Crews who inspect damaged plants and deal with suspect packages need to see and handle things while they stay out of harm's way. We are a young company with several crews waiting, and want the first robots working with them this year. Crews will mend them in a van or a plain workshop, and will ask for changes after the first jobs.

The product is a remote-controlled robot with two arms, on wheels and tracks, with its cameras carried above the arms. It drives through ordinary doors, over kerbs and up ramps, indoors and in rain. It picks things off the floor, holds one while it works on another, and accepts the crews' own tools. Anyone standing beside it must be able to stop it, and so must the operator. It has to keep its grip and its place on a ramp when power is cut.

| Need | Target or limit |
|---|---|
| Output | 20 a year |
| Width | 750 mm at most |
| Length over the running gear | 1,050 mm at most |
| Height when driving | 1,200 mm at most |
| Mass, ready to drive | 125 kg at most |
| Supply | 48 V, to suit our chargers |
| Running time | 1 h at a mean of 500 W |
| Speed on level ground | 1.2 m/s |
| Ramp | 25 degrees |
| Kerb | 150 mm |
| Load in each hand, at full reach | 2 kg |
| Width of objects gripped | up to 80 mm |
| Pick-up from the floor | 300 mm ahead of the running gear |
| Height of the cameras | 900 mm at least |
| Stop control on the robot | 500 mm above the floor at least |
| Tool face on each arm | ISO 9409-1-50-4-M6 |
| Weather | rain and splashes |

# The design

**What the ground asks for**

1. *Ramp.* At the limit of 125 kg, with 4 kg in the hands, the robot weighs 1,265 N. On 25 degrees it needs 535 N, plus about 57 N for rolling. On tyres of 280 mm that is 592 × 0.14 / 2 = 41 N m a side.

2. *Landing.* I take three times the unladen weight on one wheel, as when it drops off a kerb: 3.7 kN.

**A kerb higher than the axle**

3. *Four tracked flippers.* A kerb of 150 mm stands above the axles at 140 mm, so the wheels can't roll up it. Wheels that could, at about three times the kerb's height, would be 450 mm across. They would fill 900 mm of the length and raise the shoulders by 85 mm, away from the floor. Flippers with 200 mm centres reach over the kerb and lift. One carries a quarter of the weight: 316 N × 0.2 m = 63 N m. A shared actuator for each pair would need 126 N m. Each flipper has its own strain wave actuator instead, geared 2 to 1 for 100 N m rated.

4. *Main tracks between the wheels.* A grooved acetal shoe on an aluminium rail holds each lower run down to about 58 mm above the floor. A kerb's edge then meets the track before the tub at 66.5 mm. The rail moves 8 mm either way to set the tension.

**Four layers beside the hull**

5. *Order.* From the hull outward come main track, flipper track, flipper arm and wheel, 672 mm over all. Each corner therefore has three concentric shafts: axle, swing tube and twin pulley.

6. *Bearings.* The wheel's middle lies 160.5 mm outside the 6913 in the side plate, and the inner roller bearing 74.5 mm inside it. The landing load puts 3.7 × 160.5 / 74.5 = 8.0 kN on the NUP204 (22 kN static) and 11.7 kN on the 6913 (16.1 kN). A one-piece milled housing ties the inner bearings to the side plate and holds the grease.

7. *One drive motor a side.* A gear motor is 223 mm long and the hull 260 mm wide inside, so two can't lie end to end. I place one at the right front and one at the left rear; the main track takes drive to the other corner. The gearhead's 30 N m, geared 2.2 to 1, gives 60 N m at the wheels of a side after losses. Gears of 42 to 22 and 36 to 28 teeth turn the pulleys 2.455 times as fast as the wheels. The belts then run 140.6 mm for each radian of the wheels, against the tyres' 140 mm, so they hardly fight. The motor's brake holds 1.3 × 25 × 2.2 = 72 N m.

**Two arms that hold 2 kg at full stretch**

8. *Lengths.* Upper arm 365 mm and forearm 272 mm. With the hand pointing down to the floor, the fingertips reach 384 mm beyond the flippers laid flat.

9. *Two sizes of joint.* The links' own moment is about 3.1 kg m and the load's 2 × 0.87 = 1.7 kg m, so the shoulder needs 4.8 × 9.81 = 47 N m of its 52. The large size in all six joints would put at least 0.85 kg more in each of three wrist joints. That adds 16 N m or more and overloads the shoulder. Three joints of 52 N m and three of 10 N m solve it; pan and tilt use the small one too.

10. *Hollow joints.* Reducer, frameless motor, brake, encoders and driver board sit round a cable tube. Supply and CAN run from board to board inside, where nothing can snag.

11. *Cast links.* These are bent and hollow, and the long ones are waisted. Milling can't hollow them in one piece. Sand casting in A356 needs only patterns and core boxes. At the large joint's peak of 82 N m the upper arm's 70 mm waist sees about 6 MPa, so the 4 mm wall is there for casting.

**A grip that outlasts the power**

12. A worm drives two wheels, 22 to 1. With about half the torque lost, 0.45 × 22 × 0.48 / 2 / 0.045 = 53 N a jaw. At a friction of 0.5, two pads hold 53 N against a weight of 20 N. A drive this lossy shouldn't run backward. But 0.48 is too near the half above which worms run back, and shaking could drop a package: the gripper motor needs a spring-applied brake, which may lengthen the neck. Parallel links open the jaws to 95 mm.

**Eyes, stop and power**

13. *Fixed mast.* A 60 mm tube puts the camera lenses at 1,010 mm. A folding mast would add a joint to seal, and the fixed one already keeps within the height limit. A stop button sits on it at 575 mm, another on the tail, and the operator has a radio stop. The drives ramp down first; after 1 s their torque is cut and the brakes close.

14. *Two packs.* One of 48 V and 10 Ah lasts 480 / 500 = 0.96 h, just short. Two last 1.9 h on paper.

15. *Rain.* Hull seams squeeze 3 mm sponge to 2 mm. The arm caps have gaskets and sealing screws.

**How the pieces are made**

- Side plates, subplate, housings, flipper arms, yoke: 6061, milled.
- Hull covers, tub, tray: 5052, laser cut; covers and tub are also rolled or bent.
- Wheel axles, swing tubes, gears: 42CrMo4, turned, hobbed where toothed, hardened, then ground on bores and journals.
- Pulleys: toothed 6061 bar, sawn and turned.
- Rims, mast, drum, turntable: 6061, turned.
- Arm caps, ribs, head shell, bezel: PA12, printed. A changed one needs no new tool.
- Bought: reducers, motors, brakes, actuators, bearings, belts, tyres, worm sets, sensors, controllers and packs.

**Assembly and service**

1. Press the ball bearings on the gear shafts at the bench, so that no force passes through the balls.
2. Build each side complete with flippers and gears. The low flipper pinions enter through a recess in the side plate, because the countershaft's large gear blocks the straight way in.
3. Join the sides with two tie bars; add the tray of electrics, the packs from below, then subplate and mast.
4. Fit tracks and wheels.
5. Test each joint drive, build the arms from the foot outward, and plug in the cables before the caps close.
6. Fit the head, covers and tub; zero the encoders; test stops and brakes.

For service the deck cover slides off backward with arms and head in place.

**Check against the brief**

- Output: to be tested; the processes suit 20 a year, but the hours to build one are not known yet.
- Width: met, 672 of 750 mm.
- Length: met, 916 of 1,050 mm with the flippers flat.
- Height: met, 1,074 of 1,200 mm.
- Mass: to be tested. I estimate 100 kg; a sum of the pieces comes nearer 112 kg.
- Supply: 48 V, but not shown to suit your chargers. I still need their end voltage, current and plug; the socket takes 7 A.
- Running time: to be tested; 960 Wh against 500 Wh.
- Speed: to be tested; 620 degrees/s on a 140 mm radius is 1.5 m/s. Full torque lasts only to about half that.
- Ramp: to be tested. Torque suffices, 41 of 60 N m; grip and balance depend on how the arms are held. With both arms stretched level downhill and 4 kg in the hands, the moments of hull, shoulders and arms put the weight (92 × 0.19 × 0.466 + 24 × 0.292 + 9.6 / 0.906) / 116 = 0.22 m downhill of the hull's middle, on estimated masses and heights. A stop at 0.2 g adds 0.06 m. The wheels stand only 0.194 m out, so the robot would tip; flippers laid on the ramp reach 0.379 m. The controller must therefore keep the downhill flippers on the ramp. If power fails outright, the brakes can bite at 2 × 72 / 0.14 / 1,138 − 0.42 = 0.48 g, which adds 0.14 m instead. That makes 0.36 of 0.379 m, no margin on estimates, so the arms' downhill reach must be limited too.
- Kerb: to be tested.
- Load in hand: to be tested; 47 of 52 N m, on estimated masses, to which the gripper's brake and larger worm set will add.
- Object width: met, 95 mm for 80.
- Floor pick-up: met, 384 mm for 300.
- Camera height: met, 928 mm for 900 at the worst tilt.
- Stop control: met by the mast's button at 575 mm for 500; the tail's, at 166 mm, is an extra.
- Grip and place without power: missed. The place is to be tested; the drive brakes hold 72 N m a side, and the ramp asks for 37. The grip isn't sure until the gripper motor has its brake and the worm set its margin.
- Tool face: drawn with four M6 on a 50 mm circle, a 31.5 mm recess and a 6 mm pin hole. It meets the standard only once recess and pin hole are toleranced H7, and the 63 mm rim h8.
- Rain: to be tested. The head's window and vents are open, so its radio and Ethernet switch need sealed cases and plugs first.
- First robots this year: not shown; delivery times for castings and reducers must be asked for.
- Mending in a van or workshop: to be tried. Covers and wheels need only keys, but pressed and glued bearings need a press and heat, so crews need those assemblies as spares.
- Holding one thing while working on another: to be tried; with shoulders 158 mm apart and 0.87 m of reach, both hands can meet ahead.

Weak spots that stay open: there is no battery hatch, so the packs come out downward with the hull on a trestle. The hull could fall on someone, so each robot comes with a welded steel trestle that locks to it. Flippers set straight down raise the main tracks from 58 to 182 mm, and the trestle, 170 mm high, slides under from the front. Its two beams bear the tracks under their shoes, 326 mm apart so that tub and packs pass between, and a screwed claw on each grips the rail. A beam carries only its own side, so the rest must be propped before a whole side comes off. When the flippers can't lift, a hoist does, by a split steel collar that closes round the mast under the pan drum; its two eyes, 200 mm apart, keep the slings off an upright head. At 125 kg each of the drum's four M4 screws then takes 307 N, of the 3 kN or so that one bears in shear. Only software keeps the arms off the mast, the front flippers and each other; before release a separate monitor must stop the drives if it fails, and the model has none. The worm's tooth contact runs close to its limit by estimate, and needs an endurance test. Broken teeth would drop the load, so the set must grow until the sum leaves a margin, which may widen the palms.

The model that follows has neither the gripper's brake nor the larger worm set. It leaves out the trestle and the collar too, which still have to be drawn. The brake's torque and length have to be worked out, and with them the neck and its screws; then the worm set's size, the pivots and palms round it, and the shoulder's load again. Both must be in and tested, and the trestle and the collar tested under load, before a crew gets its first robot.

design.py (build123d, millimetres) builds the pieces and their assembly, and ends with product, the parts list, where each made piece names the folder of its shop programs. Its other words: bodies: what moves as one, the first standing still; joins: how the copies of a body hold; joints: a tree, each at 0 in the pose drawn; loops: pins that close a linkage; couples: gears, screws, belts and cables; rolls: how it runs on the floor; cables: drawn only; order: each copy with the way it comes from, and how far; show: about six seconds of the product at work; along: threaded on before the wire is fixed; yearly: how many are made in a year; spec: the ratings, loads, sizes and flows of such a product; drives: what moves each axis; tools: tool points with their payload; tolerances: datums, sizes and fits that matter, by piece. Part 1 of 5:

FILE: design.py
"""Dual-arm robot on four wheels, two main tracks and four tracked flippers, with a sensor head on a mast. x forward, y left, z up."""

import math
from collections import defaultdict
from functools import cache
from types import SimpleNamespace as Sizes

from build123d import *


# ---- Fits
PRESS = 0.02  # a pressed shaft is this much over its hole
SEAT = 0.01  # a journal is this much over its bearing
SLIP = 0.03  # a pilot is this much under its bore
BOND = 0.02  # play in a glued seat, for the retaining compound
RUN = 0.05  # a pin is this much under the hole that it turns in
FLOAT = 0.3  # end play at the second bearing of a pair
LEAD = 0.5  # lead-in chamfer

# ---- Metric screws
PITCH = {2: 0.4, 2.5: 0.45, 3: 0.5, 4: 0.7, 5: 0.8, 6: 1, 8: 1.25}
CLEAR = {2: 2.4, 2.5: 2.9, 3: 3.4, 4: 4.5, 5: 5.5, 6: 6.6, 8: 9}
HEAD = {2: 3.8, 2.5: 4.5, 3: 5.5, 4: 7, 5: 8.5, 6: 10, 8: 13}
SOCKET = {2: 1.5, 2.5: 2, 3: 2.5, 4: 3, 5: 4, 6: 5, 8: 6}
CONE = 2.24  # head of a countersunk screw over its thread, ISO 10642

# ---- Hull. W stands for a distance from the middle plane.
HULL_FRONT, HULL_REAR, HULL_FLOOR, DECK = 244, -283, 68, 266
NOSE_R, BOW_R, TAIL_R, SKIN = 40, 52, 30, 2.5
TUB = 4  # the tub is a skid, and stands out from the hull's outline by what it has over the skin
SPONGE, SEAL_GAP = 3, 2  # every seam of the hull has a sponge seal: its thickness, and the gap that squeezes it
SIDE_IN, SIDE_OUT = 130, 142
SEAM_Z, LOBE_R = 120, 64  # cover meets tub; boss round the front axle
RIB = Sizes(half=177, high=10, cove=5, edge=3, bond=0.6)  # runs along each side, from one bearing flange to the other
SUBPLATE = Sizes(rear=-10, front=180, thick=12, w=139, sunk=5.5, screws=(5, 85, 165), window=(30, 73, 48, 58))  # window: middle and size
SIDE_POCKETS = {1: ((-78, 70, 88, 126), (-84, 14, 132, 232), (20, 215, 214, 232)), -1: ((-70, 78, 88, 126), (-14, 84, 132, 232), (-245, -20, 214, 232), (-245, -20, 237, 255))}  # by the driven end: x and z
POCKET_DEEP, REBATE = 8.5, SUBPLATE.w + 0.1
TIE_D, TIE_SPIGOT, TIES, TIE_SCREWS = 20, 14, ((-258, 94), (-260, 199)), (-100, 50)  # the tray rests on the upper one
TUB_SCREWS, COVER_SCREW_Z = (-240, -140, -40, 60, 160), 140
HATCH_X, HATCH_SCREWS, NOSE_SCREWS = 77, ((66, 90), (66, -90)), ((92, 15), (92, -15))  # the deck parts behind the arms' feet
TRAY = Sizes(rear=-272, front=222, w=126, thick=4, notch=(-227, 114), wing=54)  # it is cut away round the two high actuators

# ---- Wheels, tracks and flippers
TYRE_D, TYRE_IN, TYRE_OUT, TYRE_SEAT = 280, 260, 336, 190
RIM_D, RIM_BORE, RIM_DISH, RIM_FACE, HUB_FACE, RIM_WEB = 202, 182, 170, 335, 313, 10
SPOKES, SPOKE_TURN, WHEEL_PCD, WHEEL_PILOT = 5, 33, 44, 27
RIM_LIP, RING_PCD, RING_PAIR, BEAD_GRIP = 4, 181, 5, 0.5  # the outer lip is a ring, on a pair of screws at each spoke; grip: what seat and lips each squeeze the tyre's bead by
AXLE_X, AXLE_Z = 194, TYRE_D / 2
FLIPPER, FLIPPER_UP = 200, {1: 19.5, -1: 16.5}  # centres, which suit a belt of 38 teeth, and how far the front and rear ones are raised
# The tracks are timing belts T20 to DIN 7721, with a V-guide along the middle of their teeth and a cleated rubber back. cord: from the pulley's rim to the pitch line
BELT = Sizes(pitch=20, cord=1.425, high=5, tip=6.5, root=10.15, guide=(13, 8), main=57)  # guide: width and height; main: the main track's teeth
DRUM = Sizes(teeth=18, gap=(13, 6, 25), fillet=0.8, groove=(14, 8.5))  # its pulleys. gap: width, depth and flank of DIN 7721 N; it is open at both ends, and sheds dirt
CORD_R, TRACK_R, CLEAT, CLEAT_PITCH = DRUM.teeth * BELT.pitch / math.tau, 64, 3, 22
PULLEY_D = 2 * (CORD_R - BELT.cord)
MAIN_TRACK, FLIPPER_TRACK, FLIPPER_ARM = (153, 203), (208, 246), (248, 256)
# A rail holds the main track's lower run down, so that a kerb meets the track and not the tub. It slides each way by its travel, to tension the track
RAIL = Sizes(half=126, flat=110, travel=8, leg=50, wall=10, ear=94, window=24, screw=(114, 108), pin=(101, 107), pin_d=6, jack=25)
RAIL.drop = math.sqrt(((BELT.main - DRUM.teeth) * BELT.pitch / 2 - AXLE_X - RAIL.flat) ** 2 - (AXLE_X - RAIL.flat) ** 2)
SHOE_WIDE, SHOE_THICK, SHOE_GROOVE, SHOE_SCREWS = 36, 11, 6.5, (-90, -30, 30, 90)
TIP_CAP_D, TIP_PCD, TIP_AXLE = 58, 26, 35
ARM_HOLES, ARM_HOLE_D = (70, 18), 3.3  # a pair in each flipper arm, behind the tip axle and to each side
TIP_SPIGOT, TAKE_UP = 10, 2  # the tip axle slides this far each way, to tension the flipper track
FLANGE_D, FLANGE_PCD, FLANGE_FACE = 124, 110, 151
BEARINGS = {6802: (15, 24, 5), 6804: (20, 32, 7), 6805: (25, 37, 7), 6903: (17, 30, 7), 6807: (35, 47, 7), 6808: (40, 52, 7), 6913: (65, 90, 13), "NUP204": (20, 47, 14)}  # bore, outside, width
MAIN_SEAT, MAIN_BEARING, SHAFT_SEAL = BEARINGS[6913][1] - PRESS, (131, 144), (85, 70, 7)  # the 6913 in the side plate carries a whole corner
SLEEVE_D, SLEEVE_BORE, SLEEVE_SOCKET, TUBE_D, TUBE_PCD = 65, 42, (51, 126, 146), 40, 62  # socket: diameter, and where the pulley gear's spigot lies in it, under the hob's way
MODULE, BACKLASH = 2, 0.12
WHEEL_TEETH, COUNTER_TEETH, SWING_TEETH, PINION_TEETH, DRIVE_TEETH = 42, 22, 42, 21, 31
PULLEY_TEETH, STEP_UP_TEETH = 28, 36  # the pulleys turn 2.455 times as fast as the wheels: the tracks' cords run 140.6 a radian of the wheels, and the tyres 140
AXLE_GEAR, SWING_GEAR, PULLEY_GEAR = (71, 85), (91.8, 109.8), (112, 123)
# Each corner's gears run in a housing. In it x points to the hull's middle. The flipper actuators lie across the hull, one low and one high at each end, so there are two kinds:
# the low one, front right and rear left, has y pointing down, and carries that side's drive; the high one has y pointing up
HOUSING = Sizes(face=53, pad=64, floor=70, deck=100, step=106, half=69, wall=3, gap=1, ear=7, blend=8.5, tray=(87, 69), bearer=(99, 62), w=115)  # tray, bearer: x and height of their screws
CORNERS = {"Low": Sizes(up=-1, pinion=21, screws=((-12, -54), (22, -62), (163, -12), (112, 22), (-14, 54)), dowels=((10, -59.5), (99, 49))),
           "High": Sizes(up=1, pinion=70, screws=((-12, -54), (22, -62), (100.5, -42), (62, 95), (-38, 50)), dowels=((10, -59.5), (-26, 84)))}  # pinion: its angle round the axle
COUNTER_ANGLE, DRIVE_ANGLE, HOUSING_DOWEL = -24.5, -4, (6, 16)  # the countershaft round the axle, and the drive round the countershaft
PINION_WAY = Sizes(long=14, wide=33, deep=1)  # a recess in the side plate, in which a low pinion's bearing slides in behind the countershaft's large gear
ACTUATOR = Sizes(flange=(92, 38), body=(74, 103), pilot=(73, 6), pcd=83, output=(54, 8), recess=32, out_pcd=43)  # strain wave actuator of size 20: diameters and lengths
GEARHEAD = Sizes(size=60, round=60, long=223, pilot=(40, 3), pcd=52, collar=(17, 5), shaft=(14, 35))  # planetary gearhead and servo motor of frame 60
STUB_D, PINION_SHANK, PINION_END, STUB, STUB_HUB = 20, 23, 17, (62.5, 88), (52, 5, 34)  # hub: its flange, that flange's thickness, and its sleeve

# ---- Arms. Lengths run from axis to axis; a leg runs from where two axes cross to the seam.
ARM_X, ARM_W = 125, 79
FOOT, FOOT_PLATE, FOOT_BOLTS, FOOT_HIGH, FOOT_SUNK, FOOT_EDGE = 94, 12, 74, 27, 8.5, 1
FOOT_SPIGOT, FOOT_DOWEL = 36, (6, 10)  # each foot reaches through the cover to the subplate
UPPER_ARM, FOREARM = 365, 272
SHOULDER_LEGS, UPPER_LEG, FOREARM_LEGS, WRIST_LEGS = (66, 63), 62, (48, 61), (56, 39)
UPPER_WAIST = ((53, 43), (110, 38), (190, 35), (255, 37), (312, 42))  # along the link, radius
FOREARM_WAIST = ((53, 37), (95, 32), (150, 28), (200, 27), (236, 28))
LARGE_WALL, SMALL_WALL, CAP_WALL, SEAM_GAP = 4, 3.5, 2.5, 0.5
CAP_CUTS = {"shoulder": (45, 14), "root": (27, 25), "elbow": (33, 10), "forearm": (34, 6), "wrist": (46, 14)}  # slant from the joint's axis, distance from the crossing
TOOL_D, TOOL_THICK, TOOL_PCD, TOOL_RECESS, TOOL_PORT_Z = 63, 16, 50, 31.5, 10  # ISO 9409-1-50-4-M6
GROOVE, TOOL_GROOVE, NECK_GROOVE = (1, 0.4), 2.5, 11  # a fine groove rings the tool flange and the gripper's neck: width and depth, and where each begins
POSES = {"right": (-2, 63.5, -19.5, 95, 3), "left": (-2, 67, -25, 90, -5)}  # base turn; rise of upper arm, forearm and wrist; tool turn

# Sockets with their plugs in: length, width, height. Molex Micro-Fit+ with 2 x 2 and 2 x 4 poles, Molex Pico-Lock 2.0 with 4, Amass XT60PW, JST PH with 4
BUS_PLUG, SIGNAL_PLUG, WRIST_PLUG, POWER_PLUG, GRIP_PLUG = (20, 9.7, 9), (20, 15.7, 9), (9, 13.1, 2), (27, 15.5, 8.5), (4.5, 10, 8)
PLUG_HOLES = {BUS_PLUG: (3, [(-1.88, 0)]), SIGNAL_PLUG: (3, [(-1.88, 2.35), (-1.88, -2.35)]), POWER_PLUG: (2.7, [(-11.4, 3.6), (-11.4, -3.6)])}  # for their pegs and heavy pins: diameter and places
CAN_PADS, FUSED_PADS = 2.2, Sizes(at=(-26, -5.5), half=1.4)  # on a driver board: how far a lead's CAN pads lie inside its supply pads, and the large board's pair behind the wrist's fuse

# The two joint cartridges. z = 0 is the seam between two links; the output face and the rim of the reducer's housing stand out from it, and the other lengths run back from it. All but link
# The reducers are the catalogue's cup sets 20-100 and 14-100, which their maker houses. The cup's base lies deep behind the output face, and the spline ends with the flange:
# that leaves them 29.5 and 24.5. The large spline, 70 across, lies inside the flange's screws; the small one, 50 across, is screwed through its own holes on 44
LARGE = Sizes(name="Large", link=90, boss=98, bore=82, neck=67, ring=8, out=12, rim=5.5, output=58, deep=10.5, body=68, flange=(20, 28), seat=32, pcd=75, m=3, n=8, turn=0, spline=(75, 3, 20), out_pcd=44, out_m=4,
              dowels=(30, 210), socket=78, hub=16, web=4, radial_m=4, radial_l=10, wave=49, nose=27, stub=22, stator=60, air=42, rotor=33, stack=(34, 48), coil=4, case=66, wall=(53, 61),
              bearing=(20, 32, 7), shaft=15, tube=(13, 11), brake=56, disc=44, code=26, pillar=25, pillar_m=3, leads=(25, 21.5), board=(63, 61), cable=4, plug=BUS_PLUG, plug_at=(14, 17))
SMALL = Sizes(name="Small", link=60, boss=59, bore=53, neck=42, ring=7, out=7, rim=3.5, output=35, deep=9.5, body=42, flange=(6.5, 27), seat=32, pcd=47.5, m=2.5, n=6, turn=30, spline=(44, 3, 25), out_pcd=24, out_m=3,
              dowels=(), socket=50, hub=10, web=3, radial_m=3, radial_l=8, wave=34, nose=18, stub=14, stator=38, air=26, rotor=18, stack=(32, 40), coil=3, case=40.8, wall=(44, 50),
              bearing=(15, 24, 5), shaft=10.5, tube=(9, 7), brake=39, disc=27, code=23, pillar=17, pillar_m=2.5, leads=(16, 13), board=(41, 37), cable=2.5, plug=WRIST_PLUG, plug_at=(9, 8.3))
HUB_DOWEL, NOSE_BEARING, RACE_STEP = (5, 10), 4, 5  # dowels take a large joint's torque into its hub; width of a reducer's input bearing; its output's race lies this far inside its flange
BRAKE_LONG, POST, FLANGE_SUNK = 14, (6, 20, 4.5), (6, 2.7)  # post: hexagon, stud and tapped depth; sunk: the pockets for the small motor housing's screws
RATIO, BOARD_THICK, BAND_LAP, BAND_THICK, BAND_STRETCH, LEAD_HOLE, FLAT = 100, 1.6, 3, 1, 0.021, 3.2, 0.75

# ---- Gripper. z runs from the adapter's face to the tips, x is the way it opens.
ADAPTER, NECK_D, NECK, NECK_SCREWS = 9, 30, 16, 8.75
PALM = ((15, NECK), (31, 42), (31, 50), (19, 63), (7, 63), (7, 68))  # half width, z
PALM_HALF, PALM_ROOM, PALM_SCREWS = 12, 6.2, (16.5, 32)
INNER_PIVOT, OUTER_PIVOT, LINK, LINK_WIDE, LINK_THICK, PIN_D = (16, 55), (27, 45.5), 45, 7.5, 3, 3
FINGER_TIP, FINGER_TANG, FINGER_WIDE, JAW_GAP, JAW_STROKE, PAD = 139, 6, 12, 17, 95, 1.5
WORM_D, WORM, WORM_TEETH, DRIVE_PIN, GRIP_MOTOR, GRIP_HEAD = 10, (48, 60), 22, 6.5, 19, (28, 44)  # module 1
WORM_SHAFT, WORM_FLAT, THRUST = 4, 0.5, (9, 4)  # the thrust bearing, by diameter and height, takes the grip from the worm into the palms
NECK_SUNK = 1.5  # the neck's seat in the adapter
GRIP_BACK = SEAL_GAP - NECK_SUNK  # a sponge ring behind the motor takes up the lengths' tolerance, and holds the worm on its thrust bearing

# ---- Mast, pan-tilt unit and head. x counts from the mast.
MAST_X, MAST_D, MAST_WALL = 37, 60, 3
MAST_SEAT, MAST_PLUG, MAST_FLANGE, MAST_SPIGOT, MAST_PCD = 54.5, 15, 6, 31, 40
MAST_BUTTONS = {"Release button": (525, 16.2, 26), "Mast stop button": (575, 16.2, 34)}  # at hand height: z, hole and depth
MAST_BUTTON_TURN, MAST_SPOT, MAST_FLAT = 125, 24, 2  # the way they face, and their spot faces
DRUM_D, DRUM_FOOT, PAN_Z, YOKE_Z, YOKE_BASE, TILT_Z = 124, 668, 691, 718, 10, 790
PAN_SEAM, PAN_COLLAR, HEAD_WAY, HEAD_GROMMET = 701, 62, -35.5, (12, 3, 16)  # the drum's collar stands up inside the turntable, and keeps rain from the reducer
YOKE_HALF, CHEEK, CHEEK_R, CHEEK_COVER, CHEEK_SCREWS, YOKE_SCREWS = 62, (48, 62), 40, 74, 42, (40, 25)
TILT_R, TILT_HALF, TILT_TOP, TILT_SCREWS = 31, 47, 54, (34, 30)
HEAD_REAR, HEAD_FRONT, BROW_FRONT, HEAD_W, HEAD_FOOT, HEAD_TOP, HEAD_WALL, CHIN_R, CHIN_CUT = -60, 68, 73, 55, 838, 986, 3, 42, (30, 11)
WINDOW_X, WINDOW_Z, WINDOW_R, BEZEL, BEZEL_LIP, BEZEL_SUNK = 10, 937, 33, 8, 4, 1.2
BACK_X, BACK_SCREWS, HEAD_PLATE = -46, (908, 949), 5
LIDAR_X, LIDAR_D, LIDAR_FEET, LIDAR_POST, LIDAR_HIGH = 18, 84, 33, 50, 78
CAMERA, CAMERA_X, CAMERA_PORT, LENS_W = (48, 86, 42), 3, -14, 24


# ---- Tools for sketching and drilling
def polar(radius, angle):
    return radius * math.cos(math.radians(angle)), radius * math.sin(math.radians(angle))


def circle_of(diameter, count, start=0):
    return [polar(diameter / 2, start + 360 * k / count) for k in range(count)]


def corners(x, y):
    return [(x, y), (-x, y), (-x, -y), (x, -y)]


def half_section(*steps):
    """The half section of a round piece, through (diameter, z) or (diameter, z, chamfer)."""
    spots = [Vector(s[0] / 2, 0, s[1]) for s in steps]
    points = []
    for k, (step, spot) in enumerate(zip(steps, spots)):
        points += [spot + (spots[i % len(spots)] - spot).normalized() * step[2] for i in (k - 1, k + 1)] if len(step) > 2 else [spot]
    return Face(Wire.make_polygon(points))


def ring(outer, inner, z0, z1, edge=0):
    """The half section of a plain ring."""
    return half_section(*[(d, z, edge) if edge and d else (d, z) for d, z in ((inner, z0), (outer, z0), (outer, z1), (inner, z1))])


def outline(points):
    """A face through (x, y) or (x, y, radius)."""
    face = Face(Wire.make_polygon([p[:2] for p in points]))
    for x, y, radius in (p for p in points if len(p) > 2):
        face = face.fillet_2d(radius, [face.vertices().sort_by_distance((x, y, 0))[0]])
    return face if face.normal_at().Z > 0 else -face


def wrap(*circles):
    """The face inside a band round circles (x, y, radius), which are listed anticlockwise."""
    slant = lambda a, b: math.degrees(math.atan2(b[1] - a[1], b[0] - a[0]) - math.acos((a[2] - b[2]) / math.dist(a[:2], b[:2])))
    on = lambda circle, angle: Vector(circle[:2]) + Vector(polar(circle[2], angle))
    edges = []
    for k, circle in enumerate(circles):
        after = circles[(k + 1) % len(circles)]
        start, end = slant(circles[k - 1], circle), slant(circle, after)
        edges += [Edge.make_three_point_arc(*[on(circle, start + (end - start) % 360 * share) for share in (0, 0.5, 1)]), Edge.make_line(on(circle, end), on(after, end))]
    face = Face(Wire(edges))
    return face if face.normal_at().Z > 0 else -face


def blended(faces, radius):
    """The faces as one, with a fillet in each inside corner."""
    whole = faces[0].fuse(*faces[1:]).clean().face()
    return Face(whole.outer_wire().offset_2d(radius).offset_2d(-radius))


def drill(*steps):
    """What a stepped hole takes away, from z = 0 downward."""
    return Solid.revolve(half_section((0, steps[0][1]), *steps, *([(0, steps[-1][1])] if steps[-1][0] else [])), 360, Axis.Z)


def tapped(m, depth):
    """A blind thread, with the tap drill's run-on and point."""
    core, floor = m - PITCH[m], depth + 2 * PITCH[m]
    return drill((m, 0), (m, -depth), (core, -depth), (core, -floor), (0, -floor - 0.3 * core))


def plain(diameter, depth):
    return drill((diameter, 0), (diameter, -depth))


def blind(diameter, depth):
    return drill((diameter, 0), (diameter, -depth), (0, -depth - 0.3 * diameter))


def counterbored(m, sunk, depth):
    wide = math.ceil(HEAD[m] + 0.5)
    return drill((wide, 0), (wide, -sunk), (CLEAR[m], -sunk), (CLEAR[m], -depth))


def countersunk(m, depth, sunk=0):
    mouth = CONE * m + 2 * sunk
    return drill((mouth, 0), (CLEAR[m], (CLEAR[m] - mouth) / 2), (CLEAR[m], -depth))


def facing(point, way):
    """A place whose z points out of the work."""
    return Location(Plane(point, z_dir=way))


def radial(diameter, z, angle):
    return facing((*polar(diameter / 2, angle), z), (*polar(1, angle), 0))


def on_circle(diameter, count, z, start=0, way=1):
    return [facing((x, y, z), (0, 0, way)) for x, y in circle_of(diameter, count, start)]


def gear_outline(teeth, module=MODULE, backlash=BACKLASH, angle=20, tip=None):
    """Involute teeth, the first on +x."""
    pitch, thick = module * teeth / 2, module * math.pi / 2 - backlash
    base, root, tip = pitch * math.cos(math.radians(angle)), pitch - 1.25 * module, tip or pitch + module
    involute = lambda r: math.tan(a := math.acos(min(base / r, 1))) - a
    half = lambda r: math.degrees(thick / (2 * pitch) + involute(pitch) - involute(r))
    low, edges = max(base, root), []
    for k in range(teeth):
        middle = 360 * k / teeth
        for way in (-1, 1):
            edges.append(Edge.make_three_point_arc(*[polar(r, middle + way * half(r)) for r in (low, (low + tip) / 2, tip)]))
            if root < low:
                edges.append(Edge.make_line(*[polar(r, middle + way * half(low)) for r in (root, low)]))
        edges.append(Edge.make_line(*[polar(tip, middle + way * half(tip)) for way in (-1, 1)]))
        edges.append(Edge.make_line(polar(root, middle + half(low)), polar(root, middle + 360 / teeth - half(low))))
    face = Face(Wire(edges))
    return face if face.normal_at().Z > 0 else -face


UP, DOWN = (Align.CENTER, Align.CENTER, Align.MIN), (Align.CENTER, Align.CENTER, Align.MAX)


# ---- Standard parts
@cache
def make_cap_screw(m, length):
    with BuildPart() as screw:
        revolve(half_section((0, -length), (m, -length, 0.1 * m), (m, 0), (HEAD[m], 0), (HEAD[m], m), (0, m)), Axis.Z)
        with BuildSketch(Plane.XY.offset(m)):
            RegularPolygon(SOCKET[m] / 2, 6, major_radius=False)
        extrude(amount=-0.55 * m, mode=Mode.SUBTRACT)
    return screw.part


@cache
def make_countersunk_screw(m, length):
    with BuildPart() as screw:
        revolve(half_section((0, -length), (m, -length, 0.1 * m), (m, (1 - CONE) * m / 2), (CONE * m, 0), (0, 0)), Axis.Z)
        with BuildSketch():
            RegularPolygon(0.32 * m, 6, major_radius=False)
        extrude(amount=-0.4 * m, mode=Mode.SUBTRACT)
    return screw.part


@cache
def make_set_screw(m, length):
    with BuildPart() as screw:
        revolve(half_section((0, -length), (m, -length, 0.15 * m), (m, 0), (0, 0)), Axis.Z)
        with BuildSketch():
            RegularPolygon(m / 4, 6, major_radius=False)
        extrude(amount=-0.6 * m, mode=Mode.SUBTRACT)
    return screw.part


@cache
def make_tapping_screw(d, length):
    with BuildPart() as screw:
        revolve(half_section((0, -length), (0.2 * d, -length), (d, 0.8 * d - length), (d, 0), (1.9 * d, 0), (1.9 * d, 0.8 * d, 0.3 * d), (0, 0.8 * d)), Axis.Z)
        with BuildSketch(Plane.XY.offset(0.8 * d)):
            with PolarLocations(0, 2, 0, 180):
                Rectangle(d, 0.25 * d)
        extrude(amount=-0.4 * d, mode=Mode.SUBTRACT)
    return screw.part


@cache
def make_standoff(m, length, stud, deep=None):
    with BuildPart() as standoff:
        with BuildSketch():
            RegularPolygon((m + 2) / 2, 6, major_radius=False)
        extrude(amount=length)
        Cylinder(m / 2, stud, align=DOWN)
        with Locations((0, 0, length)):
            add(plain(m, deep or 2.5 * m), mode=Mode.SUBTRACT)
    return standoff.part


@cache
def make_ring(outer, inner, wide, edge=0.3):
    """A bearing's ring, a bush, a seal, a washer or a pin, standing on z = 0."""
    with BuildPart() as part:
        revolve(ring(outer, inner, 0, wide, edge), Axis.Z)
    return part.part


def make_inner_ring(bore, outer, wide, share=0.32):
    return make_ring(bore + share * (outer - bore), bore, wide)


def make_outer_ring(bore, outer, wide, share=0.32):
    return make_ring(outer, bore + share * (outer - bore) + 0.4, wide)


@cache
def make_shaft_seal():
    """Its case is open toward the bearing."""
    outer, inner, wide = SHAFT_SEAL
    with BuildPart() as seal:
        revolve(half_section((inner, 1), (outer - 3, 1), (outer - 3, 0), (outer, 0, 0.3), (outer, wide, 0.3), (inner, wide, 0.3)), Axis.Z)
    return seal.part


@cache
def make_key(wide, high, length, square=False):
    """DIN 6885 A, or B with square ends, lying along z on x = 0."""
    with BuildPart() as key:
        with BuildSketch(Plane.YZ):
            Rectangle(wide, length) if square else SlotOverall(length, wide, rotation=90)
        extrude(amount=high)
    return key.part


def keyseat(floor, wide, z0, z1):
    return Pos(floor, 0, (z0 + z1) / 2) * make_key(wide, 8, z1 - z0)


# ---- Hull
SUBPLATE_TOP, TUB_FLOOR = DECK - SKIN - SEAL_GAP, HULL_FLOOR + SKIN - TUB
SUBPLATE_Z, REBATE_ENDS = SUBPLATE_TOP - SUBPLATE.thick, (SUBPLATE.rear - 2.5, SUBPLATE.front + 2.5)
TRAY_Z, BEARER_Z = AXLE_Z + HOUSING.tray[1], AXLE_Z - HOUSING.bearer[1]
COUNTER_AT = Vector(polar(MODULE * (WHEEL_TEETH + COUNTER_TEETH) / 2, COUNTER_ANGLE))
DRIVE_AT = COUNTER_AT + polar(MODULE * (STEP_UP_TEETH + DRIVE_TEETH) / 2, DRIVE_ANGLE)
PINION_AT = {kind: Vector(polar(MODULE * (SWING_TEETH + PINION_TEETH) / 2, c.pinion)) for kind, c in CORNERS.items()}
FLANGE_SCREWS = circle_of(FLANGE_PCD, 4)
FOOT_SCREWS = corners(FOOT_BOLTS / 2, FOOT_BOLTS / 2)
TRAY_SCREWS = [*corners(AXLE_X - HOUSING.tray[0], HOUSING.w), *[(TIES[1][0], y) for y in TIE_SCREWS]]
LOBE_CLEAR = 52  # the cover is narrowed to this far above the front axle


def hull_outline(inset):
    front, rear, floor, deck = HULL_FRONT - inset, HULL_REAR + inset, HULL_FLOOR + inset, DECK - inset
    return outline([(front, floor, BOW_R - inset), (front, deck, NOSE_R - inset), (rear, deck, TAIL_R - inset), (rear, floor, TAIL_R - inset)])


def bow_zone(inset):
    """Where the skin passes between the side plates' bosses."""
    rear, top = AXLE_X + inset, AXLE_Z + LOBE_CLEAR - inset
    return outline([(rear, 0), (2 * HULL_FRONT, 0), (2 * HULL_FRONT, top), (rear, top)])


def in_hull(kind, end, place):
    """The x and z of a place in a corner's housing."""
    x, y = tuple(place)[:2]
    return end * (AXLE_X - x), AXLE_Z + CORNERS[kind].up * y


@cache
def make_side_plate(driven=1):
    """The right one, where it stands in the hull. driven: the end that has the low housing."""
    inner, thick = Plane.XZ.offset(SIDE_IN), SIDE_OUT - SIDE_IN
    with BuildPart() as plate:
        with BuildSketch(inner) as shape:
            add(hull_outline(0))
            add(bow_zone(SEAL_GAP), mode=Mode.INTERSECT)
            add(hull_outline(SKIN))
            with Locations((AXLE_X, AXLE_Z)):
                Circle(LOBE_R)
            fillet([v for v in shape.vertices() if abs(math.hypot(v.X - AXLE_X, v.Y - AXLE_Z) - LOBE_R) < 0.01 and abs(v.Y - AXLE_Z) > 1], 6)
        extrude(amount=thick)
        with BuildSketch(inner):  # rebate for the subplate
            add(outline([*[(x, SUBPLATE_Z, 2.2) for x in REBATE_ENDS], *[(x, DECK) for x in REBATE_ENDS[::-1]]]))
        extrude(amount=REBATE - SIDE_IN, mode=Mode.SUBTRACT)
        with BuildSketch(inner):  # lightening
            for x0, x1, z0, z1 in SIDE_POCKETS[driven]:
                with Locations(((x0 + x1) / 2, (z0 + z1) / 2)):
                    RectangleRounded(x1 - x0, z1 - z0, 8.5)
        extrude(amount=POCKET_DEEP, mode=Mode.SUBTRACT)
        with BuildSketch(inner):  # rebate for the seals round the rim
            add(hull_outline(0))
            add(hull_outline(SKIN + SEAL_GAP), mode=Mode.SUBTRACT)
            add(bow_zone(SEAL_GAP), mode=Mode.SUBTRACT)
        extrude(amount=SPONGE, mode=Mode.SUBTRACT)
        with BuildSketch(inner):  # the low pinion's way in
            start = PINION_AT["Low"] + PINION_AT["Low"].normalized() * PINION_WAY.long
            SlotCenterPoint(*[in_hull("Low", driven, place) for place in ((start + PINION_AT["Low"]) / 2, start)], PINION_WAY.wide)
        extrude(amount=PINION_WAY.deep, mode=Mode.SUBTRACT)
        inside, outside = lambda x, z: facing((x, -SIDE_IN, z), (0, 1, 0)), lambda x, z: facing((x, -SIDE_OUT, z), (0, -1, 0))
        for end, kind in ((driven, "Low"), (-driven, "High")):
            with Locations(outside(end * RAIL.screw[0], RAIL.screw[1])):
                add(plain(8, thick), mode=Mode.SUBTRACT)
            with Locations(outside(end * RAIL.pin[0], RAIL.pin[1])):
                add(blind(RAIL.pin_d, 9), mode=Mode.SUBTRACT)
            with Locations(outside(end * AXLE_X, AXLE_Z)):
                add(drill((MAIN_SEAT + 1, 0), (MAIN_SEAT, -LEAD), (MAIN_SEAT, MAIN_BEARING[0] - SIDE_OUT), (SHAFT_SEAL[0], MAIN_BEARING[0] - SIDE_OUT), (SHAFT_SEAL[0], -thick)), mode=Mode.SUBTRACT)
            with Locations([inside(end * AXLE_X + x, AXLE_Z + z) for x, z in FLANGE_SCREWS]):
                add(plain(5, thick), mode=Mode.SUBTRACT)
            for place, number, sunk in ((COUNTER_AT, 6903, 0), (PINION_AT[kind], 6903, PINION_WAY.deep if kind == "Low" else 0), (DRIVE_AT, 6805, 0))[:3 if kind == "Low" else 2]:  # pinion bearings
                (_, outer, wide), seat = BEARINGS[number], BEARINGS[number][1] + BOND
                with Locations(inside(*in_hull(kind, end, place))):
                    add(drill((seat + 1, -sunk), (seat, -sunk - LEAD), (seat, -wide - FLOAT), (outer - 5, -wide - FLOAT), (outer - 5, -wide - 1)), mode=Mode.SUBTRACT)
            with Locations([inside(*in_hull(kind, end, place)) for place in CORNERS[kind].screws]):
                add(plain(6, thick), mode=Mode.SUBTRACT)
            with Locations([inside(*in_hull(kind, end, place)) for place in CORNERS[kind].dowels]):
                add(blind(HOUSING_DOWEL[0] + RUN, 8), mode=Mode.SUBTRACT)
        for x, z in TIES:
            with Locations(inside(x, z)):
                add(plain(TIE_SPIGOT, 3), mode=Mode.SUBTRACT)
            with Locations(outside(x, z)):
                add(countersunk(6, thick), mode=Mode.SUBTRACT)
        middle = -(SIDE_IN + SIDE_OUT) / 2
        with Locations([(x, -(SIDE_IN + SUBPLATE.w) / 2, SUBPLATE_Z) for x in SUBPLATE.screws]):
            add(tapped(5, 12), mode=Mode.SUBTRACT)
        with Locations([facing((x, middle, HULL_FLOOR + SKIN), (0, 0, -1)) for x in TUB_SCREWS] + [facing((HULL_REAR + SKIN, middle, COVER_SCREW_Z), (-1, 0, 0))]):
            add(tapped(4, 9.5), mode=Mode.SUBTRACT)
    return plate.part


@cache
def make_left_side_plate():
    with BuildPart() as plate:
        add(mirror(make_side_plate(-1), Plane.XZ, mode=Mode.PRIVATE))
    return plate.part


@cache
def make_side_rib():
    """The left one. Its ends bed on the bearing flanges, and it keeps stones out from behind the track."""
    top = AXLE_Z + FLANGE_D / 2
    with BuildPart() as rib:
        with BuildSketch(Plane.YZ):
            add(outline([(SIDE_OUT, top - RIB.high), (FLANGE_FACE, top - RIB.high), (FLANGE_FACE, top, RIB.edge - 0.2), (SIDE_OUT + 1, top, RIB.cove), (SIDE_OUT + 1, top + RIB.cove + 0.5),
                         (SIDE_OUT, top + RIB.cove + 0.5)]))
            with Locations((SIDE_OUT, top - RIB.high / 2)):  # room for an elastic bond, which lets it grow with heat
                Rectangle(2 * RIB.bond, RIB.high - 2, mode=Mode.SUBTRACT)
        extrude(amount=RIB.half, both=True)
        with Locations([facing((end * AXLE_X, FLANGE_FACE, AXLE_Z), (0, 1, 0)) for end in (1, -1)]):
            add(plain(FLANGE_D + 0.6, FLANGE_FACE - SIDE_OUT), mode=Mode.SUBTRACT)
    return rib.part


SHOE_Z = AXLE_Z - PULLEY_D / 2 + BELT.high - RAIL.drop
RAIL_Z, TRACK_W, JACK_W = SHOE_Z + SHOE_THICK, sum(MAIN_TRACK) / 2, SIDE_OUT + RAIL.wall / 2


@cache
def make_track_rail():
    """The left one, cut from an angle. In each ear a set screw jacks it down from a pin in the side plate, and a cap screw clamps it"""
    edge, shelf, top = SIDE_OUT + RAIL.leg, RAIL_Z + RAIL.wall, RAIL_Z + RAIL.leg
    with BuildPart() as rail:
        with BuildSketch(Plane.YZ):
            add(outline([(SIDE_OUT, RAIL_Z), (edge, RAIL_Z), (edge, shelf), (SIDE_OUT + RAIL.wall, shelf), (SIDE_OUT + RAIL.wall, top), (SIDE_OUT, top)]))
        extrude(amount=RAIL.half, both=True)
        with BuildSketch(), Locations((0, SIDE_OUT)):  # dirt falls through between the ears
            RectangleRounded(2 * RAIL.ear, 2 * RAIL.window, 11)
        extrude(amount=top, mode=Mode.SUBTRACT)
        with BuildSketch(Plane.XZ.offset(-SIDE_OUT)):
            for (x, z), wide in ((RAIL.screw, CLEAR[8]), (RAIL.pin, RAIL.pin_d + 0.3)):
                with Locations((x, z), (-x, z)):
                    SlotCenterToCenter(2 * RAIL.travel, wide, rotation=90)
        extrude(amount=-RAIL.wall, mode=Mode.SUBTRACT)
        with Locations([facing((end * RAIL.pin[0], JACK_W, RAIL_Z), (0, 0, -1)) for end in (1, -1)]):
            add(plain(5, RAIL.pin[1] - RAIL_Z), mode=Mode.SUBTRACT)
        with Locations([(x, TRACK_W, shelf) for x in SHOE_SCREWS]):
            add(plain(4, RAIL.wall), mode=Mode.SUBTRACT)
    return rail.part


@cache
def make_track_shoe():
    """The main track's teeth slide on it, and its guide runs in the groove"""
    with BuildPart() as shoe:
        with BuildSketch(Plane.XZ.offset(-TRACK_W)):
            with Locations((0, AXLE_Z - RAIL.drop)):
                SlotCenterToCenter(2 * RAIL.flat, PULLEY_D - 2 * BELT.high)
            Rectangle(2 * RAIL.half, 2 * RAIL_Z, mode=Mode.INTERSECT)
        extrude(amount=SHOE_WIDE / 2, both=True)
        with Locations((0, TRACK_W, SHOE_Z)):
            Box(2 * RAIL.half, DRUM.groove[0], SHOE_GROOVE, align=UP, mode=Mode.SUBTRACT)
        with Locations([facing((x, TRACK_W, SHOE_Z + SHOE_GROOVE), (0, 0, -1)) for x in SHOE_SCREWS]):
            add(countersunk(4, SHOE_THICK), mode=Mode.SUBTRACT)
    return shoe.part


@cache
def make_tie_bar():
    with BuildPart() as bar:
        half = [(0, SIDE_IN + 2.5), (TIE_SPIGOT - SLIP, SIDE_IN + 2.5, LEAD), (TIE_SPIGOT - SLIP, SIDE_IN), (TIE_D, SIDE_IN, LEAD)]
        revolve(half_section(*half, *[(s[0], -s[1], *s[2:]) for s in half[::-1]]), Axis.Z)
        with Locations([facing((0, 0, way * (SIDE_IN + 2.5)), (0, 0, way)) for way in (1, -1)]):
            add(tapped(6, 13), mode=Mode.SUBTRACT)
        with Locations([radial(TIE_D, y, 0) for y in TIE_SCREWS]):
            add(tapped(4, 8.5), mode=Mode.SUBTRACT)
    return bar.part


@cache
def make_subplate():
    """Carries the arms and the mast"""
    top, plan = SUBPLATE_TOP, SUBPLATE
    with BuildPart() as plate:
        with BuildSketch(Plane.XY.offset(SUBPLATE_Z)):
            with Locations(((plan.rear + plan.front) / 2, 0)):
                RectangleRounded(plan.front - plan.rear, 2 * plan.w, 1)
            with Locations([(plan.window[0], way * plan.window[1]) for way in (1, -1)]):  # lightening
                RectangleRounded(*plan.window[2:], 9, mode=Mode.SUBTRACT)
        extrude(amount=plan.thick)
        with Locations([(x, way * (SIDE_IN + plan.w) / 2, top) for x in plan.screws for way in (1, -1)]):
            add(plain(CLEAR[5], plan.thick), mode=Mode.SUBTRACT)
        with BuildSketch(Plane.XY.offset(top)):
            with Locations([(x, way * plan.w) for x in plan.screws for way in (1, -1)]):
                SlotOverall(20, 11, rotation=90)
        extrude(amount=-plan.sunk, mode=Mode.SUBTRACT)
        for way in (1, -1):
            with Locations((ARM_X, way * ARM_W, top)):
                add(drill((FOOT_SPIGOT + 1, 0), (FOOT_SPIGOT, -LEAD), (FOOT_SPIGOT, -plan.thick)), mode=Mode.SUBTRACT)
                with Locations((FOOT_BOLTS / 2, 0)):
                    add(blind(FOOT_DOWEL[0], 7), mode=Mode.SUBTRACT)
                with Locations(FOOT_SCREWS):
                    add(plain(8, plan.thick), mode=Mode.SUBTRACT)
        with Locations((MAST_X, 0, top)):
            add(drill((MAST_SPIGOT, 0), (MAST_SPIGOT, -2), (24, -2), (24, -plan.thick)), mode=Mode.SUBTRACT)
            with Locations(circle_of(MAST_PCD, 6)):
                add(plain(CLEAR[5], plan.thick), mode=Mode.SUBTRACT)
        with Locations([(x, y, top) for x, y in HATCH_SCREWS + NOSE_SCREWS]):
            add(tapped(3, 7), mode=Mode.SUBTRACT)
        with Locations([(x, y, top) for x, y in box_screws("Motor controller")]):  # a key reaches the screws below
            add(plain(KEY_HOLE, plan.thick), mode=Mode.SUBTRACT)
    return plate.part


def hull_skin(z0, z1, thick):
    """The sheet that wraps the side plates between two heights, narrowed in front to pass between their bosses."""
    with BuildPart() as skin:
        with BuildSketch(Plane.XZ):
            add(hull_outline(SKIN - thick))
            add(hull_outline(SKIN), mode=Mode.SUBTRACT)
            with Locations((0, (z0 + z1) / 2)):
                Rectangle(-3 * HULL_REAR, z1 - z0, mode=Mode.INTERSECT)
        extrude(amount=SIDE_OUT, both=True)
        with BuildSketch(*[Plane.XZ.offset(way * SIDE_OUT) for way in (1, -1)]):
            add(bow_zone(0))
        extrude(amount=SIDE_OUT - SIDE_IN + SEAL_GAP, both=True, mode=Mode.SUBTRACT)
    return skin.part


SQUEEZE = SPONGE - SEAL_GAP


@cache
def make_rim_seal(nose):
    """Lies in a side plate's rebate: from the boss round the tail to the subplate, or from there over the nose"""
    with BuildPart() as seal:
        with BuildSketch(Plane.XZ):
            add(hull_outline(SKIN - SQUEEZE))
            add(hull_outline(SKIN + SEAL_GAP), mode=Mode.SUBTRACT)
            add(bow_zone(0), mode=Mode.SUBTRACT)
            with Locations((sum(REBATE_ENDS) / 2, DECK)):
                Rectangle(REBATE_ENDS[1] - REBATE_ENDS[0], 2 * SUBPLATE.thick, mode=Mode.SUBTRACT)
            with Locations((0, AXLE_Z)):
                Rectangle(HULL_FRONT, DECK, align=Align.MIN, mode=Mode.INTERSECT if nose else Mode.SUBTRACT)
        extrude(amount=SPONGE / 2, both=True)
    return seal.part


@cache
def make_boss_seal():
    """Between a side plate's boss and the edges of nose cover and tub"""
    with BuildPart() as seal:
        with BuildSketch(Plane.XZ):
            add(hull_outline(SKIN - SPONGE))
            add(hull_outline(SKIN), mode=Mode.SUBTRACT)
            add(bow_zone(0), mode=Mode.INTERSECT)
        extrude(amount=SPONGE / 2, both=True)
    return seal.part


SEAM_SEALS = {"Bow seal": (HULL_FRONT - SKIN + SPONGE / 2, SIDE_IN - SPONGE), "Tail seal": (HULL_REAR + SKIN - SPONGE / 2, SIDE_OUT)}  # x, and half the length


@cache
def make_seam_seal(name):
    """On the tub's edge, under a cover"""
    with BuildPart() as seal:
        Box(SPONGE, 2 * SEAM_SEALS[name][1], SPONGE, align=UP)
    return seal.part


@cache
def make_deck_gasket():
    """Is stuck to the subplate under the deck's seam and edges, and hugs the mast and the arms' feet"""
    rear, front = REBATE_ENDS
    with BuildPart() as gasket:
        with BuildSketch(Plane.XY.offset(SUBPLATE_TOP)):
            half = [(HATCH_X - 19, SIDE_IN - 8, 8), (rear, SIDE_IN - 8), (rear, SUBPLATE.w), (front, SUBPLATE.w)]
            add(outline(half + [(x, -y, *more) for x, y, *more in half[::-1]]))
            with Locations((MAST_X, 0)):
                Circle(MAST_D / 2 + 18)
                Circle(MAST_D / 2 - 0.2, mode=Mode.SUBTRACT)
            with Locations((ARM_X, ARM_W), (ARM_X, -ARM_W)):
                RectangleRounded(FOOT - 0.4, FOOT - 0.4, 5, mode=Mode.SUBTRACT)
            with Locations(*HATCH_SCREWS, *NOSE_SCREWS):
                Circle(CLEAR[4] / 2, mode=Mode.SUBTRACT)
        extrude(amount=SPONGE)
    return gasket.part


PANEL = {"Stop button": (0, 166, 22.3, 42), "Main switch": (36, 166, 22.3, 36), "Charging socket": (10, 136, 16.2, 22), "Data socket": (45, 136, 16.2, 22),
         "Stop aerial": (-22, 136, 16.2, 16), "Reset button": (-35, 166, 16.2, 26)}  # y, z, hole and depth in the rear face
PANEL_NUTS = {name: f"{name} nut" for name in ("Stop button", "Main switch", "Charging socket")}


def deck_part(mode, gap, tip):
    """The deck before or behind its seam, which runs across it and along a tongue that ends at tip, beside the mast."""
    seam, tongue = HATCH_X + gap, MAST_D / 2 + 1 - gap
    with BuildPart() as part:
        add(hull_skin(SEAM_Z + SEAL_GAP, DECK + 1, SKIN))
        with BuildSketch():
            half = [(tip, tongue), (seam, tongue), (seam, 2 * SIDE_OUT), (2 * HULL_FRONT, 2 * SIDE_OUT)]
            add(outline(half + [(x, -y) for x, y in half[::-1]]))
        extrude(amount=DECK, mode=mode)
        with Locations((MAST_X, 0, DECK)):
            add(plain(MAST_D + 2, SKIN), mode=Mode.SUBTRACT)
    return part.part


@cache
def make_nose_cover():
    """Goes in past the arms' feet above its seals, and is then let down on them; two screws hold it there."""
    with BuildPart() as cover:
        add(deck_part(Mode.INTERSECT, SEAM_GAP, MAST_X + 12))
        with BuildSketch(Plane.XY.offset(DECK)), Locations([(ARM_X - 5, way * ARM_W) for way in (1, -1)]):
            RectangleRounded(FOOT + 11, FOOT + 1, 5)
        extrude(amount=-SKIN, mode=Mode.SUBTRACT)
        with Locations([(x, y, DECK) for x, y in NOSE_SCREWS]):
            add(countersunk(3, SKIN), mode=Mode.SUBTRACT)
    return cover.part


@cache
def make_deck_cover():
    """Four screws hold it; it lifts off its seals, slides off backward, and lays the tray open."""
    with BuildPart() as cover:
        add(deck_part(Mode.SUBTRACT, 0, MAST_X))
        with Locations([(x, y, DECK) for x, y in HATCH_SCREWS]):
            add(countersunk(3, SKIN), mode=Mode.SUBTRACT)
        for y, z, hole, *_ in [*PANEL.values(), *[(way * (SIDE_IN + SIDE_OUT) / 2, COVER_SCREW_Z, CLEAR[4]) for way in (1, -1)]]:
            with Locations(facing((HULL_REAR, y, z), (-1, 0, 0))):
                add(plain(hole, SKIN), mode=Mode.SUBTRACT)
    return cover.part


@cache
def make_tub():
    """Its screws are sunk, so that it slides over what it meets."""
    with BuildPart() as tub:
        add(hull_skin(TUB_FLOOR - 1, SEAM_Z, TUB))
        with Locations([facing((x, way * (SIDE_IN + SIDE_OUT) / 2, TUB_FLOOR), (0, 0, -1)) for x in TUB_SCREWS for way in (1, -1)]):
            add(countersunk(4, TUB), mode=Mode.SUBTRACT)
    return tub.part


# What stands on the tray: size, and where
BOXES = {"Computer": ((120, 70, 46), [(-203, 90)]), "Contactor": ((50, 50, 44), [(-80, 83)]), "Fuse block": ((50, 44, 30), [(-80, 6)]), "Fuse holder": ((20, 44, 24), [(-121, 90)]),
         "Charge guard": ((44, 20, 24), [(-22, 115)]), "Motor controller": ((84, 70, 28), [(48, 72), (48, -72)]), "Brake resistor": ((66, 28, 24), [(176, -73), (176, -107)]),
         "Safety relay": ((38, 90, 44), [(-249, 0)])}
# The converter hangs under the tray, between the drives; the radio and the Ethernet switch stand in the head
UNITS = {**BOXES, "Converter": ((68, 64, 36), [(0, -66)]), "Radio": ((48, 26, 30), [(34, 0)]), "Ethernet switch": ((44, 44, 16), [(-16, 0)])}
END_EARS = ("Computer", "Charge guard", "Brake resistor")
POWER_BOARD, POWER_BOARD_AT, POWER_POST = (80, 76), (-70, -88), 10
OUTLETS = ("right arm", "left arm", "mast")
POWER_PLUGS = {"inlet": ("Power plug", -10, 33, 90), "computer": ("Signal plug", 14, 35, 90), **{name: ("Bus plug", 37, 20 * (k - 1), 0) for k, name in enumerate(OUTLETS)}}  # on the power board: x, y and the way it faces
PLUGS = {"Power plug": POWER_PLUG, "Signal plug": SIGNAL_PLUG, "Bus plug": BUS_PLUG}

# The packs lie under the drives, each turned half round from the other. A hump holds the protection board and the socket
PACK = Sizes(size=(83, 220, 62), at=(42.5, 17), hump=(30, 80, 28), hump_at=(-26.5, -70), socket=(-30.5, -17), screws=(28, 88))  # screws: about the pack's x and the hull's y
BEARER, PACK_PLUG, MOTOR_PLUG, MOTOR_PLUG_AT = (78, 123, 5), (11, 22, 22), (30, 18, 15), (46, 13.5)  # bearer: its edges and thickness; the motor's plug: x and height
WAYS = Sizes(rear_drive=(1, -24.5), front_drive=(91, 24.5), flipper=(120, 44), packs=((-34, 65.5), (-34, 91.5)), converter=(-28, -4))  # where cables rise through the tray, or past its edge
GROMMET, GROMMETS = (20, 15, 25), [*WAYS.packs, WAYS.converter]  # hole, bore and flange, and where
CLAMPS = {"right arm": (ARM_X, -104, 90), "left arm": (100, 56, 90), "mast": (12, 2, 0)}  # hold the cables that leave the tray: x, y and the way they run
BOX_EAR, BOX_FOOT, KEY_HOLE, LANE = 7, 4.5, 7.5, POWER_POST + BOARD_THICK + BUS_PLUG[2] / 2  # lane: how high these cables run


@cache
def make_tray():
    (back, edge), wing, w = TRAY.notch, TRAY.wing, TRAY.w
    with BuildPart() as tray:
        with BuildSketch(Plane.XY.offset(TRAY_Z)):
            add(outline([(x, y, 4) for x, y in ((TRAY.rear, -w), (back, -w), (back, wing), (-edge, wing), (-edge, -w), (TRAY.front, -w), (TRAY.front, -wing), (edge, -wing), (edge, w), (TRAY.rear, w))]))
            with Locations(GROMMETS):
                Circle(GROMMET[0] / 2, mode=Mode.SUBTRACT)
            with Locations(WAYS.rear_drive, WAYS.front_drive):  # passes a drive motor's plug
                Circle(26 / 2, mode=Mode.SUBTRACT)
            with Locations(TRAY_SCREWS):
                Circle(CLEAR[4] / 2, mode=Mode.SUBTRACT)
            with Locations([*[p for name in (*BOXES, "Converter") for p in box_screws(name)], *[p[:2] for p in CLAMPS.values()]]):
                Circle(4 / 2, mode=Mode.SUBTRACT)
            with Locations(POWER_BOARD_AT), Locations(board_holes()):
                Circle(3 / 2, mode=Mode.SUBTRACT)
        extrude(amount=TRAY.thick)
    return tray.part


BEARER_SCREWS = [(way * (AXLE_X - HOUSING.bearer[0]), HOUSING.w) for way in (1, -1)]
PACK_SCREWS = [(way * PACK.at[0] + aside * PACK.screws[0], PACK.screws[1]) for way in (1, -1) for aside in (1, -1)]


@cache
def make_pack_bearer():
    """The left one. It hangs from the two gear housings of its side, and both packs stand on it"""
    inner, outer, thick = BEARER
    with BuildPart() as bearer:
        with BuildSketch(Plane.XY.offset(BEARER_Z - thick)), Locations((0, (inner + outer) / 2)):
            RectangleRounded(2 * BEARER_SCREWS[0][0] + 16, outer - inner, 6)
        extrude(amount=thick)
        with Locations([facing((x, y, BEARER_Z - thick), (0, 0, -1)) for x, y in BEARER_SCREWS + PACK_SCREWS]):
            add(countersunk(5, thick), mode=Mode.SUBTRACT)
    return bearer.part


@cache
def make_grommet(hole, bore, flange, top=TRAY.thick):
    with BuildPart() as grommet:
        revolve(half_section((bore, top + 2, 0.6), (flange, top + 2, 0.6), (flange, top), (hole, top), (hole, 0), (hole + 1.5, 0), (hole - 1, -2), (bore, -2)), Axis.Z)
    return grommet.part


def box_ears(name):
    long, wide, _ = UNITS[name][0]
    return [(way * (long + BOX_EAR + 2) / 2, way * wide / 4) if name in END_EARS else (way * long / 4, way * (wide + BOX_EAR + 2) / 2) for way in (1, -1)]


def box_screws(name):
    return [(x + a, y + b * (-1 if name == "Converter" else 1)) for x, y in UNITS[name][1] for a, b in box_ears(name)]


def wall(name, axis, way):
    """Where a side of a unit lies."""
    size, spots = UNITS[name]
    return spots[0][axis] + way * size[axis] / 2


def board_holes():
    return corners(POWER_BOARD[0] / 2 - 5, POWER_BOARD[1] / 2 - 5)


@cache
def make_box(name):
    """A bought electric unit, ribbed on top, with two ears."""
    size = UNITS[name][0]
    with BuildPart() as box:
        Box(*size, align=UP)
        fillet(box.edges().filter_by(Axis.Z), 3)
        with Locations((0, 0, size[2])), GridLocations(0, 9, 1, int(size[1] // 9) - 1):
            Box(size[0], 4, 4, align=DOWN, mode=Mode.SUBTRACT)
        with BuildSketch():
            with Locations(box_ears(name)):
                Rectangle(10, BOX_EAR + 3, rotation=90 * (name in END_EARS))
                Circle(CLEAR[4] / 2, mode=Mode.SUBTRACT)
        extrude(amount=BOX_FOOT)
    return box.part


@cache
def make_cable_clamp():
    with BuildPart() as clamp:
        revolve(half_section((0, -TRAY.thick), (4, -TRAY.thick, 0.4), (4, 0), (8, 0), (7, LANE - 4), (0, LANE - 4)), Axis.Z)
        with BuildSketch(Plane.YZ), Locations((0, LANE)):
            RectangleRounded(9, 9, 2)
            Circle(4.2 / 2, mode=Mode.SUBTRACT)
        extrude(amount=4, both=True)
    return clamp.part


PACK_THREADS = [(x * PACK.screws[0], y * PACK.screws[1] - PACK.at[1]) for x, y in corners(1, 1)]


@cache
def make_battery():
    """Its aluminium case stands on the bearers, and has four threads in its floor."""
    with BuildPart() as pack:
        Box(*PACK.size, align=UP)
        fillet(pack.edges().filter_by(Axis.Y), 3)
        with Locations((*PACK.hump_at, PACK.size[2] - 3)):
            Box(*PACK.hump[:2], PACK.hump[2] + 3, align=UP)
        with Locations([facing((x, y, 0), (0, 0, -1)) for x, y in PACK_THREADS]):
            add(plain(5, 8.5), mode=Mode.SUBTRACT)
    return pack.part


@cache
def make_power_board():
    with BuildPart() as board:
        with BuildSketch():
            RectangleRounded(*POWER_BOARD, 3)
            with Locations(board_holes()):
                Circle(3.2 / 2, mode=Mode.SUBTRACT)
            for piece, x, y, turn in POWER_PLUGS.values():
                diameter, places = PLUG_HOLES[PLUGS[piece]]
                with Locations(Location((x, y), turn)), Locations(places):
                    Circle(diameter / 2, mode=Mode.SUBTRACT)
        extrude(amount=BOARD_THICK)
    return board.part


@cache
def make_panel_part(hole, deep, head, rise):
    """A button, switch or socket whose collar seats on z = 0."""
    with BuildPart() as part:
        revolve(half_section((0, -deep), (hole - 0.3, -deep), (hole - 0.3, 0), (hole + 6, 0), (hole + 6, 0.3 * rise), (0.6 * hole, 0.3 * rise), (0.6 * hole, 0.5 * rise),
                             (head, 0.5 * rise), (head, rise, 0.25 * rise), (0, rise)), Axis.Z)
    return part.part


@cache
def make_panel_nut(hole):
    with BuildPart() as nut:
        with BuildSketch():
            RegularPolygon(hole / 2 + 3, 6, major_radius=False)
            Circle((hole - 0.3) / 2, mode=Mode.SUBTRACT)
        extrude(amount=4)
    return nut.part


# ---- One corner. Round pieces lie along z, which counts outward from the hull's middle plane.
@cache
def make_bearing_flange():
    """Centres on the main bearing and shuts it in, and holds its seal."""
    pilot, seat = BEARINGS[6913][1] + SLIP, SHAFT_SEAL[0] - PRESS
    with BuildPart() as flange:
        revolve(half_section((pilot, SIDE_OUT, 0.3), (FLANGE_D, SIDE_OUT, LEAD), (FLANGE_D, FLANGE_FACE, 1), (seat, FLANGE_FACE, LEAD), (seat, MAIN_BEARING[1]), (pilot, MAIN_BEARING[1])), Axis.Z)
        with Locations(on_circle(FLANGE_PCD, 4, FLANGE_FACE)):
            add(counterbored(5, 5.2, FLANGE_FACE - SIDE_OUT), mode=Mode.SUBTRACT)
    return flange.part


def pulley_bar(skim=0):
    """The section of the toothed bar that all pulleys are cut from. skim: what is turned off its tips."""
    (wide, deep, flank), rim = DRUM.gap, PULLEY_D / 2
    half = lambda r: wide / 2 + (r - rim) * math.tan(math.radians(flank))
    with BuildSketch() as bar:
        Circle(rim + skim)
        with PolarLocations(0, DRUM.teeth):
            add(outline([(rim + 2, half(rim + 2)), *[(rim - deep, way * half(rim - deep), DRUM.fillet) for way in (1, -1)], (rim + 2, -half(rim + 2))]), mode=Mode.SUBTRACT)
    return bar.sketch


def belt_teeth(span, *tracks):
    """What a drum is cut to: its teeth, and a groove for the guide of each track."""
    wide, deep = DRUM.groove
    with BuildPart() as drum:
        with BuildSketch(Plane.XY.offset(span[0])):
            add(pulley_bar())
        extrude(amount=span[1] - span[0])
        for track in tracks:
            revolve(ring(PULLEY_D + 1, PULLEY_D - 2 * deep, (sum(track) - wide) / 2, (sum(track) + wide) / 2), Axis.Z, mode=Mode.SUBTRACT)
    return drum.part


SLEEVE_END, SLEEVE_DOWEL, SLEEVE_CLIP = PULLEY_GEAR[1] + 1.5, (5, 8), (62, 2.65)  # clip: its groove, DIN 471 for 65
SLEEVE_DOWELS = [radial(SLEEVE_D + 1, sum(MAIN_BEARING) / 2, 80 + 120 * k) for k in range(3)]  # carry the torque from the gear to the pulley, and the bearing shuts them in
PULLEY_BORE, PULLEY_HOLES = 48, (72, 12, 15)  # holes: their circle, count and diameter


@cache
def make_twin_pulley():
    """Carries the main track and the flipper track, and reaches into the hull as a sleeve"""
    start, end, journal, (socket, _, floor), (groove, wide), (near, far) = MAIN_TRACK[0], FLIPPER_TRACK[1], SLEEVE_D + SEAT, SLEEVE_SOCKET, SLEEVE_CLIP, MAIN_BEARING
    with BuildPart() as pulley:
        add(belt_teeth((start, end), MAIN_TRACK, FLIPPER_TRACK))
        revolve(half_section((0, SLEEVE_END), (journal, SLEEVE_END, LEAD), (journal, near - wide), (groove, near - wide), (groove, near), (journal, near), (journal, far),
                             (SHAFT_SEAL[1], far, LEAD), (SHAFT_SEAL[1], start), (0, start)), Axis.Z)
        add(drill((53 - PRESS, end), (52 - PRESS, end - LEAD), (52 - PRESS, end - 8), (PULLEY_BORE, end - 8), (PULLEY_BORE, floor), (socket, floor), (socket, SLEEVE_END + LEAD), (socket + 1, SLEEVE_END)), mode=Mode.SUBTRACT)
        with Locations(SLEEVE_DOWELS):
            add(plain(*SLEEVE_DOWEL), mode=Mode.SUBTRACT)
        with Locations(on_circle(*PULLEY_HOLES[:2], end, 30)):  # lightening
            add(blind(PULLEY_HOLES[2], 85), mode=Mode.SUBTRACT)
    return pulley.part


def gear_blank(teeth, span):
    return Solid.extrude(Pos(0, 0, span[0]) * gear_outline(teeth), (0, 0, span[1] - span[0]))


def keyway(bore, wide, span):
    reach = bore / 2 + KEYWAY[wide]
    return Pos(reach / 2, 0, sum(span) / 2) * Box(reach, wide, span[1] - span[0] + 4, mode=Mode.PRIVATE)


TUBE_NEEDLES, AXLE_NEEDLES, WHEEL_NEEDLES = (47, TUBE_D, 20), (28, 22, 16), (32, 25, 16)  # drawn cups: outside, bore, width
GEAR_RELIEF = 50  # lets the grinding wheel run out behind the pulley gear's teeth


@cache
def make_pulley_gear():
    """Its spigot is glued and pinned in the twin pulley's sleeve, and holds the swing tube's needles right under the main bearing"""
    (z0, z1), (socket, start, end), seat = PULLEY_GEAR, SLEEVE_SOCKET, TUBE_NEEDLES[0] - PRESS
    with BuildPart() as gear:
        add(gear_blank(PULLEY_TEETH, PULLEY_GEAR))
        revolve(half_section((0, z1), (GEAR_RELIEF, z1), (GEAR_RELIEF, start), (socket - RUN, start), (socket - RUN, end, LEAD), (0, end)), Axis.Z)
        add(drill((seat + 1, end), (seat, end - LEAD), (seat, start), (SLEEVE_BORE, start), (SLEEVE_BORE, z0 + LEAD), (SLEEVE_BORE + 1, z0)), mode=Mode.SUBTRACT)
        with Locations(SLEEVE_DOWELS):
            add(plain(SLEEVE_DOWEL[0] + 2 * RUN, SLEEVE_D / 4), mode=Mode.SUBTRACT)
    return gear.part


SWING_KEY, AXLE_KEY, STUB_KEY, DRIVE_KEY = (12, 6, 18), (6, 6, 14), (6, 6, 22), (5, 5, 25)  # DIN 6885, the first of its low series: width, height, length
KEY_TURNS = (0, 180)  # each gear and each stub has two keys
KEYWAY, KEYSEAT = {5: 2.3, 6: 2.8, 12: 2.2}, {5: 3, 6: 3.5, 12: 3.9}  # DIN 6885: depth in the hub and in the shaft, by the key's width
GEAR_SEAT, AXLE_SHANK, TUBE_BORE = 20, 23, (25, 31)


@cache
def make_swing_gear():
    with BuildPart() as gear:
        add(gear_blank(SWING_TEETH, SWING_GEAR))
        revolve(ring(100, TUBE_D, *SWING_GEAR, LEAD), Axis.Z, mode=Mode.INTERSECT)
        add([Rot(0, 0, turn) * keyway(TUBE_D, SWING_KEY[0], SWING_GEAR) for turn in KEY_TURNS], mode=Mode.SUBTRACT)
        with Locations(on_circle(60, 8, SWING_GEAR[1], 22.5)):  # lightening
            add(plain(10, SWING_GEAR[1] - SWING_GEAR[0]), mode=Mode.SUBTRACT)
    return gear.part


@cache
def make_axle_gear():
    with BuildPart() as gear:
        add(gear_blank(WHEEL_TEETH, AXLE_GEAR))
        revolve(ring(27, 0, HOUSING.floor, AXLE_GEAR[0]), Axis.Z)
        revolve(ring(100, GEAR_SEAT, HOUSING.floor, AXLE_GEAR[1], 0.3), Axis.Z, mode=Mode.INTERSECT)
        add([Rot(0, 0, turn) * keyway(GEAR_SEAT, AXLE_KEY[0], AXLE_GEAR) for turn in KEY_TURNS], mode=Mode.SUBTRACT)
        with Locations(on_circle(52, 6, AXLE_GEAR[1], 30)):  # lightening
            add(plain(17, AXLE_GEAR[1] - AXLE_GEAR[0]), mode=Mode.SUBTRACT)
    return gear.part


TUBE_START, TUBE_END, TUBE_COLLAR, CIRCLIP = 86.8, FLIPPER_ARM[1] + 8.5, 48, (37.5, 1.85)
TUBE_RACE = (PULLEY_GEAR[1], SLEEVE_SOCKET[2] + 3)  # hardened and ground for the needles
